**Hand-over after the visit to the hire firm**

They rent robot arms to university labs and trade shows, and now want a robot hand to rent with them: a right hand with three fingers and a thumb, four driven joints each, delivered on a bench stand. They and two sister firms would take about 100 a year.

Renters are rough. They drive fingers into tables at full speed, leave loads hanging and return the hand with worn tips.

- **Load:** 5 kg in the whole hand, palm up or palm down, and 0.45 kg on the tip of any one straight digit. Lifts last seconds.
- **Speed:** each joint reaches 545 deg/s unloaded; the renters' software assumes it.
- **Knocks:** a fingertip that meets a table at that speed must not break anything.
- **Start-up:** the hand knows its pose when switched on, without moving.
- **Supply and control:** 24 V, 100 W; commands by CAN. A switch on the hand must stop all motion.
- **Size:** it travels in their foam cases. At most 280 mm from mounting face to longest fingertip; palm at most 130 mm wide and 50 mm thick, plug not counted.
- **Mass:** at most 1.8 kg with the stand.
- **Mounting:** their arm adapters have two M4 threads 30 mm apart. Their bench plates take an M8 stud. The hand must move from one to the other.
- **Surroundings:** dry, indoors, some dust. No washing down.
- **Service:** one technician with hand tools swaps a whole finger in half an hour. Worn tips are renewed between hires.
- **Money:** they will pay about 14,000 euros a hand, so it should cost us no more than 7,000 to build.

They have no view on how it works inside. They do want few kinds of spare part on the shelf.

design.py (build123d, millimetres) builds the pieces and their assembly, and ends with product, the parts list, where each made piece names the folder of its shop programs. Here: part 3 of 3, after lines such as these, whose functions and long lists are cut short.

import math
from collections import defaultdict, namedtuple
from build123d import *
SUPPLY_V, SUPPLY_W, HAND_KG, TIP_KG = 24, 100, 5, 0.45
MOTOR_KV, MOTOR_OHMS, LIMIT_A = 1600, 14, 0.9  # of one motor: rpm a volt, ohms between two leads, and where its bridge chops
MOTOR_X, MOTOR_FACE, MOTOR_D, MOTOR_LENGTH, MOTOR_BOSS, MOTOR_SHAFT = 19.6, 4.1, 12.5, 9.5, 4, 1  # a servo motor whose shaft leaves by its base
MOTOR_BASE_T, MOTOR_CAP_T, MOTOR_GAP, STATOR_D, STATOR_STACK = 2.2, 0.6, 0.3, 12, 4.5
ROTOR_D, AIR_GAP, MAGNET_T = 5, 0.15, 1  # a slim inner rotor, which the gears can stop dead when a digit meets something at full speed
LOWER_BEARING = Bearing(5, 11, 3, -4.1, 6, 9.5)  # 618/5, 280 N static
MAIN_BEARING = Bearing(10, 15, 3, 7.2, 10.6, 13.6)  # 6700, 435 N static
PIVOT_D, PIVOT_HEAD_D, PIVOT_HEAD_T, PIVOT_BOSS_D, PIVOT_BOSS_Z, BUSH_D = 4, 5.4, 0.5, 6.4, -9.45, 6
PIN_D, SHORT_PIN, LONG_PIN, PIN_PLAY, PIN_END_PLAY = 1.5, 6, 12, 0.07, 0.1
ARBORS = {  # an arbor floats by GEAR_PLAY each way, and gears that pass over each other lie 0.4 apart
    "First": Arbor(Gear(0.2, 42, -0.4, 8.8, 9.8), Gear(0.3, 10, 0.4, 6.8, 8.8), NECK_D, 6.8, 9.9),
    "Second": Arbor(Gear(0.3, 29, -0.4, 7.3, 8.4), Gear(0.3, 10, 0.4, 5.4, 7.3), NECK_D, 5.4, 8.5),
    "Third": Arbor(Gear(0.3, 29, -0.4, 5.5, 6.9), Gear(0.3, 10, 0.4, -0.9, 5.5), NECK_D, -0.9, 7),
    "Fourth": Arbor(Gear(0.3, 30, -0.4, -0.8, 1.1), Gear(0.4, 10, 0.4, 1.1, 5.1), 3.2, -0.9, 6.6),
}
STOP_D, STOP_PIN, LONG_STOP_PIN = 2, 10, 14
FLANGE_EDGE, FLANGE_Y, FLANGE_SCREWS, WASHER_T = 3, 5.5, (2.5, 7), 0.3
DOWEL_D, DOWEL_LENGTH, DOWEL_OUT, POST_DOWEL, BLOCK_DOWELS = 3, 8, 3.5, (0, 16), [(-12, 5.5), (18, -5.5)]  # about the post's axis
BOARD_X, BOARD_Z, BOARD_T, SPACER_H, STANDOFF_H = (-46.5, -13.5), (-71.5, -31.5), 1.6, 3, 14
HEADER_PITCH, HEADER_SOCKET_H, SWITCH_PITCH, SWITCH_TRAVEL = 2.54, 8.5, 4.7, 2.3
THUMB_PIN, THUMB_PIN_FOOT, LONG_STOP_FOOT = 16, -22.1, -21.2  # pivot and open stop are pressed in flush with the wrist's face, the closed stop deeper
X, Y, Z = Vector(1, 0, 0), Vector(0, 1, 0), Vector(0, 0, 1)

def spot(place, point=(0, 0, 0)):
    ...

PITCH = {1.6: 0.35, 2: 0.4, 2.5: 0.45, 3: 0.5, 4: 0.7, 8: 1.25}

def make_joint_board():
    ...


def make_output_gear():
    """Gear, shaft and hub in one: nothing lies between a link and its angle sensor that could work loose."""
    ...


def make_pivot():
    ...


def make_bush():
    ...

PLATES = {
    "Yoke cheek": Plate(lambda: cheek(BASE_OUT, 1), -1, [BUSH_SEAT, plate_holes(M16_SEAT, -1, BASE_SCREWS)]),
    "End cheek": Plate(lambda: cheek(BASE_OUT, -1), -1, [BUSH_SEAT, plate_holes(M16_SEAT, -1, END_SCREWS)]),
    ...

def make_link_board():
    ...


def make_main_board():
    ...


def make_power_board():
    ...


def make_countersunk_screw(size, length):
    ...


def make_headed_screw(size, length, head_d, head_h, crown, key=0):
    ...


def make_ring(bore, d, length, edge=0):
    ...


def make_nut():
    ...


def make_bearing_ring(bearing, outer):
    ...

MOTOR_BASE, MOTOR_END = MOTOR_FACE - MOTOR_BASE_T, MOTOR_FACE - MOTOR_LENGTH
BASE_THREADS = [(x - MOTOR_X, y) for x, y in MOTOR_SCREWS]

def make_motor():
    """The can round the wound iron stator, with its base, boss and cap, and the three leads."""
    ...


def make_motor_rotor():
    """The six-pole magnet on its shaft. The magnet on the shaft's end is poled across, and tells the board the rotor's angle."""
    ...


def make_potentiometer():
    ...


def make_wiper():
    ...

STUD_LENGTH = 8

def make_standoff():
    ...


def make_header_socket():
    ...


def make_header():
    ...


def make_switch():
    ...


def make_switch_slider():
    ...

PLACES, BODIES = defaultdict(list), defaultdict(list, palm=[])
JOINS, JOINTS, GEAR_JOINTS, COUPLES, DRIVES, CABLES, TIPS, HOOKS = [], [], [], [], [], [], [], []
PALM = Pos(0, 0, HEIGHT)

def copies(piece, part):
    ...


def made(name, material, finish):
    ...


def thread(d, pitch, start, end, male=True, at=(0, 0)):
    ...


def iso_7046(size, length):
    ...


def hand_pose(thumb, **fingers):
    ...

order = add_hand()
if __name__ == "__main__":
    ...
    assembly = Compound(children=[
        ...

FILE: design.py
        *copies("Output gear", make_output_gear()),  # Output gear
        *copies("Pivot", make_pivot()),  # Pivot
        *copies("Bush", make_bush()),  # Bush
        *copies("Joint board", make_joint_board()),  # Joint board
        *copies("Link board", make_link_board()),  # Link board
        *copies("Main board", make_main_board()),  # Main board
        *copies("Power board", make_power_board()),  # Power board
        *copies("Motor", make_motor()),  # Motor
        *copies("Motor rotor", make_motor_rotor()),  # Motor rotor
        *copies("Potentiometer", make_potentiometer()),  # Potentiometer
        *copies("Potentiometer wiper", make_wiper()),  # Potentiometer wiper
        *copies("Bearing outer ring", make_bearing_ring(LOWER_BEARING, True)),  # Bearing outer ring
        *copies("Bearing inner ring", make_bearing_ring(LOWER_BEARING, False)),  # Bearing inner ring
        *copies("Main bearing outer ring", make_bearing_ring(MAIN_BEARING, True)),  # Main bearing outer ring
        *copies("Main bearing inner ring", make_bearing_ring(MAIN_BEARING, False)),  # Main bearing inner ring
        *copies("Short pin", make_ring(0, PIN_D, SHORT_PIN, 0.15)),  # Short pin
        *copies("Long pin", make_ring(0, PIN_D, LONG_PIN, 0.15)),  # Long pin
        *copies("Thumb pin", make_ring(0, PIVOT_D, THUMB_PIN, 0.4)),  # Thumb pin
        *copies("Stop pin", make_ring(0, STOP_D, STOP_PIN, 0.2)),  # Stop pin
        *copies("Long stop pin", make_ring(0, STOP_D, LONG_STOP_PIN, 0.2)),  # Long stop pin
        *copies("Dowel", make_ring(0, DOWEL_D, DOWEL_LENGTH, 0.3)),  # Dowel
        *copies("Thrust washer", make_ring(4.3, 9, 0.8)),  # Thrust washer
        *copies("Spacer", make_ring(2.2, 4, SPACER_H)),  # Spacer
        *copies("Standoff", make_standoff()),  # Standoff
        *copies("Header socket", make_header_socket()),  # Header socket
        *copies("Header", make_header()),  # Header
        *copies("Switch", make_switch()),  # Switch
        *copies("Switch slider", make_switch_slider()),  # Switch slider
        *copies("Case screw", make_headed_screw(1.6, 20, 3, 1.1, 0.3)),  # Case screw
        *copies("Mount screw", make_countersunk_screw(2, 12)),  # Mount screw
        *copies("Nut M1.6", make_nut()),  # Nut M1.6
        *copies("Washer M1.6", make_ring(1.7, 3.5, WASHER_T)),  # Washer M1.6
        *copies("Screw M1.6x3", make_headed_screw(1.6, 3, 3.2, 1.3, 0.7)),  # Screw M1.6x3
        *copies("Screw M1.6x5", make_countersunk_screw(1.6, 5)),  # Screw M1.6x5
        *copies("Screw M2x5", make_headed_screw(2, 5, 4, 1.6, 0.9)),  # Screw M2x5
        *copies("Screw M2x6", make_countersunk_screw(2, 6)),  # Screw M2x6
        *copies("Screw M2x8", make_countersunk_screw(2, 8)),  # Screw M2x8
        *copies("Screw M2x10", make_countersunk_screw(2, 10)),  # Screw M2x10
        *copies("Screw M2.5x8", make_countersunk_screw(2.5, 8)),  # Screw M2.5x8
        *copies("Screw M2.5x12", make_countersunk_screw(2.5, 12)),  # Screw M2.5x12
        *copies("Screw M2.5x20", make_countersunk_screw(2.5, 20)),  # Screw M2.5x20
        *copies("Screw M3x10", make_countersunk_screw(3, 10)),  # Screw M3x10
        *copies("Screw M4x16", make_headed_screw(4, 16, 7, 4, 0.4, 3)),  # Screw M4x16
        *copies("Screw M8x20", make_headed_screw(8, 20, 14, 4.4, 4, 5)),  # Screw M8x20
    ])

    ANODISED, STEEL, CASE = "#161618 anodised aluminium", "alloy steel 42CrMo4", "#202022 plastic"
    pieces = {}
    for names, material, finish in (
        (["Palm frame", "Palm plate", "Back cover", "Mounting block", "Post", "Yoke", "End bracket", *PLATES,
          "Thumb seat", "Thumb base", "Thumb foot", "Thumb link", "Tip seat"], "aluminium 6061-T6", ANODISED),
        (["Flange"], "aluminium 6061-T6", "#2a2a2c anodised aluminium"),
        (["Finger cover", "Thumb cover", "Ribbon guide"], "aluminium 5052-H32", ANODISED),
        (["Tip core"], "aluminium 6061-T6", "aluminium"),
        (["Fingertip"], "silicone", "#e8e8ea rubber"),
        (["Ribbon grommet"], "rubber EPDM", "black rubber"),
        (["Insulator"], "PET", "black plastic"),
        (["Drive body", "Gear cover"], "aluminium 6061-T6", "#202022 anodised aluminium"),
        (["Board cover", "Left board cover"], "PA6-GF30", CASE),
        (["Motor pinion", "First wheel", "Second wheel", "Third wheel"], STEEL, "steel"),
        ([f"{name} pinion" for name in ARBORS] + ["Fourth wheel", "Output gear"], "case-hardening steel 16MnCr5", "steel"),
        (["Pivot"], STEEL, "blackened steel"),
        (["Bush"], "phosphor bronze", "#24201c blackened bronze"),
        (["Joint board", "Link board", "Main board", "Power board"], "FR4", "green plastic"),
    ):
        for name in names:
            pieces |= made(name, material, finish)
    for size, length in ((1.6, 5), (2, 6), (2, 8), (2, 10), (2.5, 8), (2.5, 12), (2.5, 20), (3, 10)):
        pieces |= iso_7046(size, length)
    MOTOR = (f"brushless DC servo motor with {ROTOR_D} mm inner rotor and sensor magnet, iron stator {STATOR_D} x {STATOR_STACK}, 9 slots, 6 poles, "
             f"{SUPPLY_V} V, {MOTOR_KV} rpm/V, {MOTOR_OHMS} ohm")
    SENSOR, SWITCH = "rotary potentiometer Murata SV01 10k", "slide switch SPDT 28 V 6 A"
    BEARING, MAIN = "open ball bearing 618/5 5x11x3", "open ball bearing 6700 10x15x3"
    pieces |= {
        "Motor": {"bought": MOTOR, "material": "steel", "finish": "steel", "grams": 4.1,
                  "threads": [thread(1.6, PITCH[1.6], MOTOR_FACE, MOTOR_BASE, False, at) for at in BASE_THREADS]},
        "Motor rotor": {"bought": MOTOR, "material": "steel", "finish": "steel", "grams": 0.9},
        "Potentiometer": {"bought": SENSOR, "material": "plastic", "finish": "black plastic", "grams": 0.3},
        "Potentiometer wiper": {"bought": SENSOR, "material": "plastic", "finish": "white plastic", "grams": 0.06},
        "Bearing outer ring": {"bought": BEARING, "material": "bearing steel 100Cr6", "finish": "steel", "grams": 0.75},
        "Bearing inner ring": {"bought": BEARING, "material": "bearing steel 100Cr6", "finish": "steel", "grams": 0.45},
        "Main bearing outer ring": {"bought": MAIN, "material": "bearing steel 100Cr6", "finish": "steel", "grams": 0.85},
        "Main bearing inner ring": {"bought": MAIN, "material": "bearing steel 100Cr6", "finish": "steel", "grams": 0.55},
        "Short pin": {"bought": "hardened dowel pin ISO 8734 1.5x6", "material": "bearing steel 100Cr6", "finish": "steel"},
        "Long pin": {"bought": "hardened dowel pin ISO 8734 1.5x12", "material": "bearing steel 100Cr6", "finish": "steel"},
        "Thumb pin": {"bought": "ISO2338 4x16"},
        "Stop pin": {"bought": "hardened dowel pin ISO 8734 2x10", "material": "bearing steel 100Cr6", "finish": "blackened steel"},

        "Long stop pin": {"bought": "hardened dowel pin ISO 8734 2x14", "material": "bearing steel 100Cr6", "finish": "blackened steel"},
        "Dowel": {"bought": "ISO2338 3x8"},
        "Thrust washer": {"bought": "NYLON M4"},
        "Spacer": {"bought": "nylon spacer 2.2 x 4 x 3", "material": "PA6", "finish": "white plastic"},
        "Standoff": {"bought": "hexagon standoff M2 x 14, male and female", "material": "brass", "finish": "brass",
                     "threads": [thread(2, PITCH[2], 0, -STUD_LENGTH), thread(2, PITCH[2], STANDOFF_H, STANDOFF_H - 5, False)]},
        "Header socket": {"bought": "socket strip 2x5, pitch 2.54, 3 A a pin", "material": "plastic", "finish": "black plastic", "grams": 0.8},
        "Header": {"bought": "stacking pin header 2x5, pitch 2.54, 3 A a pin", "material": "plastic", "finish": "black plastic", "grams": 0.9},
        "Switch": {"bought": SWITCH, "material": "plastic", "finish": "steel", "grams": 1.6},
        "Switch slider": {"bought": SWITCH, "material": "plastic", "finish": "black plastic", "grams": 0.3},
        "Case screw": {"bought": "cross-recessed cheese head screw M1.6x20", "material": "steel", "finish": "blackened steel",
                       "threads": [thread(1.6, PITCH[1.6], 0, -20)]},
        "Mount screw": iso_7046(2, 12)["Screw M2x12"],
        "Nut M1.6": {"bought": "ISO4032 M1.6"},
        "Washer M1.6": {"bought": "small washer ISO 7092 M1.6", "material": "steel", "finish": "blackened steel"},
        "Screw M1.6x3": {"bought": "ISO7045 M1.6x3", "finish": "blackened steel"},
        "Screw M2x5": {"bought": "ISO7045 M2x5"},
        "Screw M4x16": {"bought": "ISO4762 M4x16", "finish": "blackened steel"},
        "Screw M8x20": {"bought": "ISO7380 M8x20", "finish": "blackened steel"},
    }

    product = {
        "name": "Allegro Hand, right, on its stand",
        "yearly": 100,
        "pieces": pieces,
        "bodies": BODIES,
        "joins": JOINS,  # without the thread locker on every screw in metal, and the silicone that relieves each lead in its notch
        "joints": JOINTS + GEAR_JOINTS,
        "stops": [{"joint": "power switch", "at": at, "between": ["Switch slider-1", "Switch-1"]} for at in (0, SWITCH_TRAVEL)],
        "couples": COUPLES,
        "drives": DRIVES,
        "tools": [{"on": "Palm plate-1", "at": spot(PALM, (0, -45, -10)), "payload_kg": HAND_KG},  # what palm and wrist bear
                  *[{"on": tip, "at": pulp, "payload_kg": TIP_KG} for tip, pulp in TIPS]],  # or this on one straight digit's tip
        # Palm up, the hand's 5 kg hang hooked over the three first links: 0.44 Nm a knuckle, and 0.11 for the finger's weight. Palm down, a wrapping grasp holds 3.5 kg.
        "carries": [{"on": HOOKS, "newtons": HAND_KG * 9.81, "way": Y}],
        # Rails: 24 V, 4.2 A from the inlet, through the 5 A fuse and the switch on the power board, and on to the main board by four header pins of 3 A.
        #   The switch is the stop: it cuts all sixteen drives. There are no brakes and no fan.
        #   A 26 V clamp diode and 300 uF take what sixteen braking rotors return; a reversed supply blows the fuse through that diode.
        #   3.3 V, 0.05 A from a step-down converter on the main board, which also measures the supply; 3.3 V, 0.011 A from its own regulator on each joint board.
        # Each motor's three leads are soldered into its joint board, whose three-phase bridge (60 V, 2.5 A) has dead time; a shunt reports the current, which is chopped at 0.9 A.
        #   Two Hall sensors on that board read the magnet on the rotor, so that the motor gives its full torque at a standstill too.
        #   The main controller sums the currents and keeps moving drives within the supply.
        #   A thermistor under each motor turns its current down from 70 C. Each potentiometer is read by its board's analogue input, oversampled to 16 bits.
        #   A lead of supply, ground and data (1 A) joins a joint board to the main board (five root drives) or to a link board (eleven), behind a 1 A fuse of its own.
        #   Ribbons of ten cores (four supply, five ground, one data; 1 A each) run from a 3 A fuse on the main board through a digit's two link boards.
        "cables": CABLES,
        "order": order,
        "show": [
            {"move": hand_pose((50, 10, 25, 40), index=(0, 55, 45, 30)), "seconds": 1.2},
            {"move": hand_pose((10, 40, 5, 5), index=(20, 25, 20, 15), middle=(0, 25, 20, 15), ring=(-20, 25, 20, 15)), "seconds": 1},
            {"move": hand_pose((20, 30, 10, 10), index=(-15, 35, 30, 20), middle=(-15, 35, 30, 20), ring=(-15, 35, 30, 20)), "seconds": 0.8},
            {"move": hand_pose((55, 20, 10, 50), index=(0, 65, 65, 50), middle=(0, 65, 65, 50), ring=(0, 65, 65, 50)), "seconds": 1.6},
            {"move": hand_pose((0, 0, 0, 0)), "seconds": 1.4},
        ],
        "stands": False,
        "mounted": ["Post-1"],
        "spec": {"grams": 1080 + 370, "volts": SUPPLY_V, "watts": SUPPLY_W, "mates": [["Post-1", "M8"]]},
    }
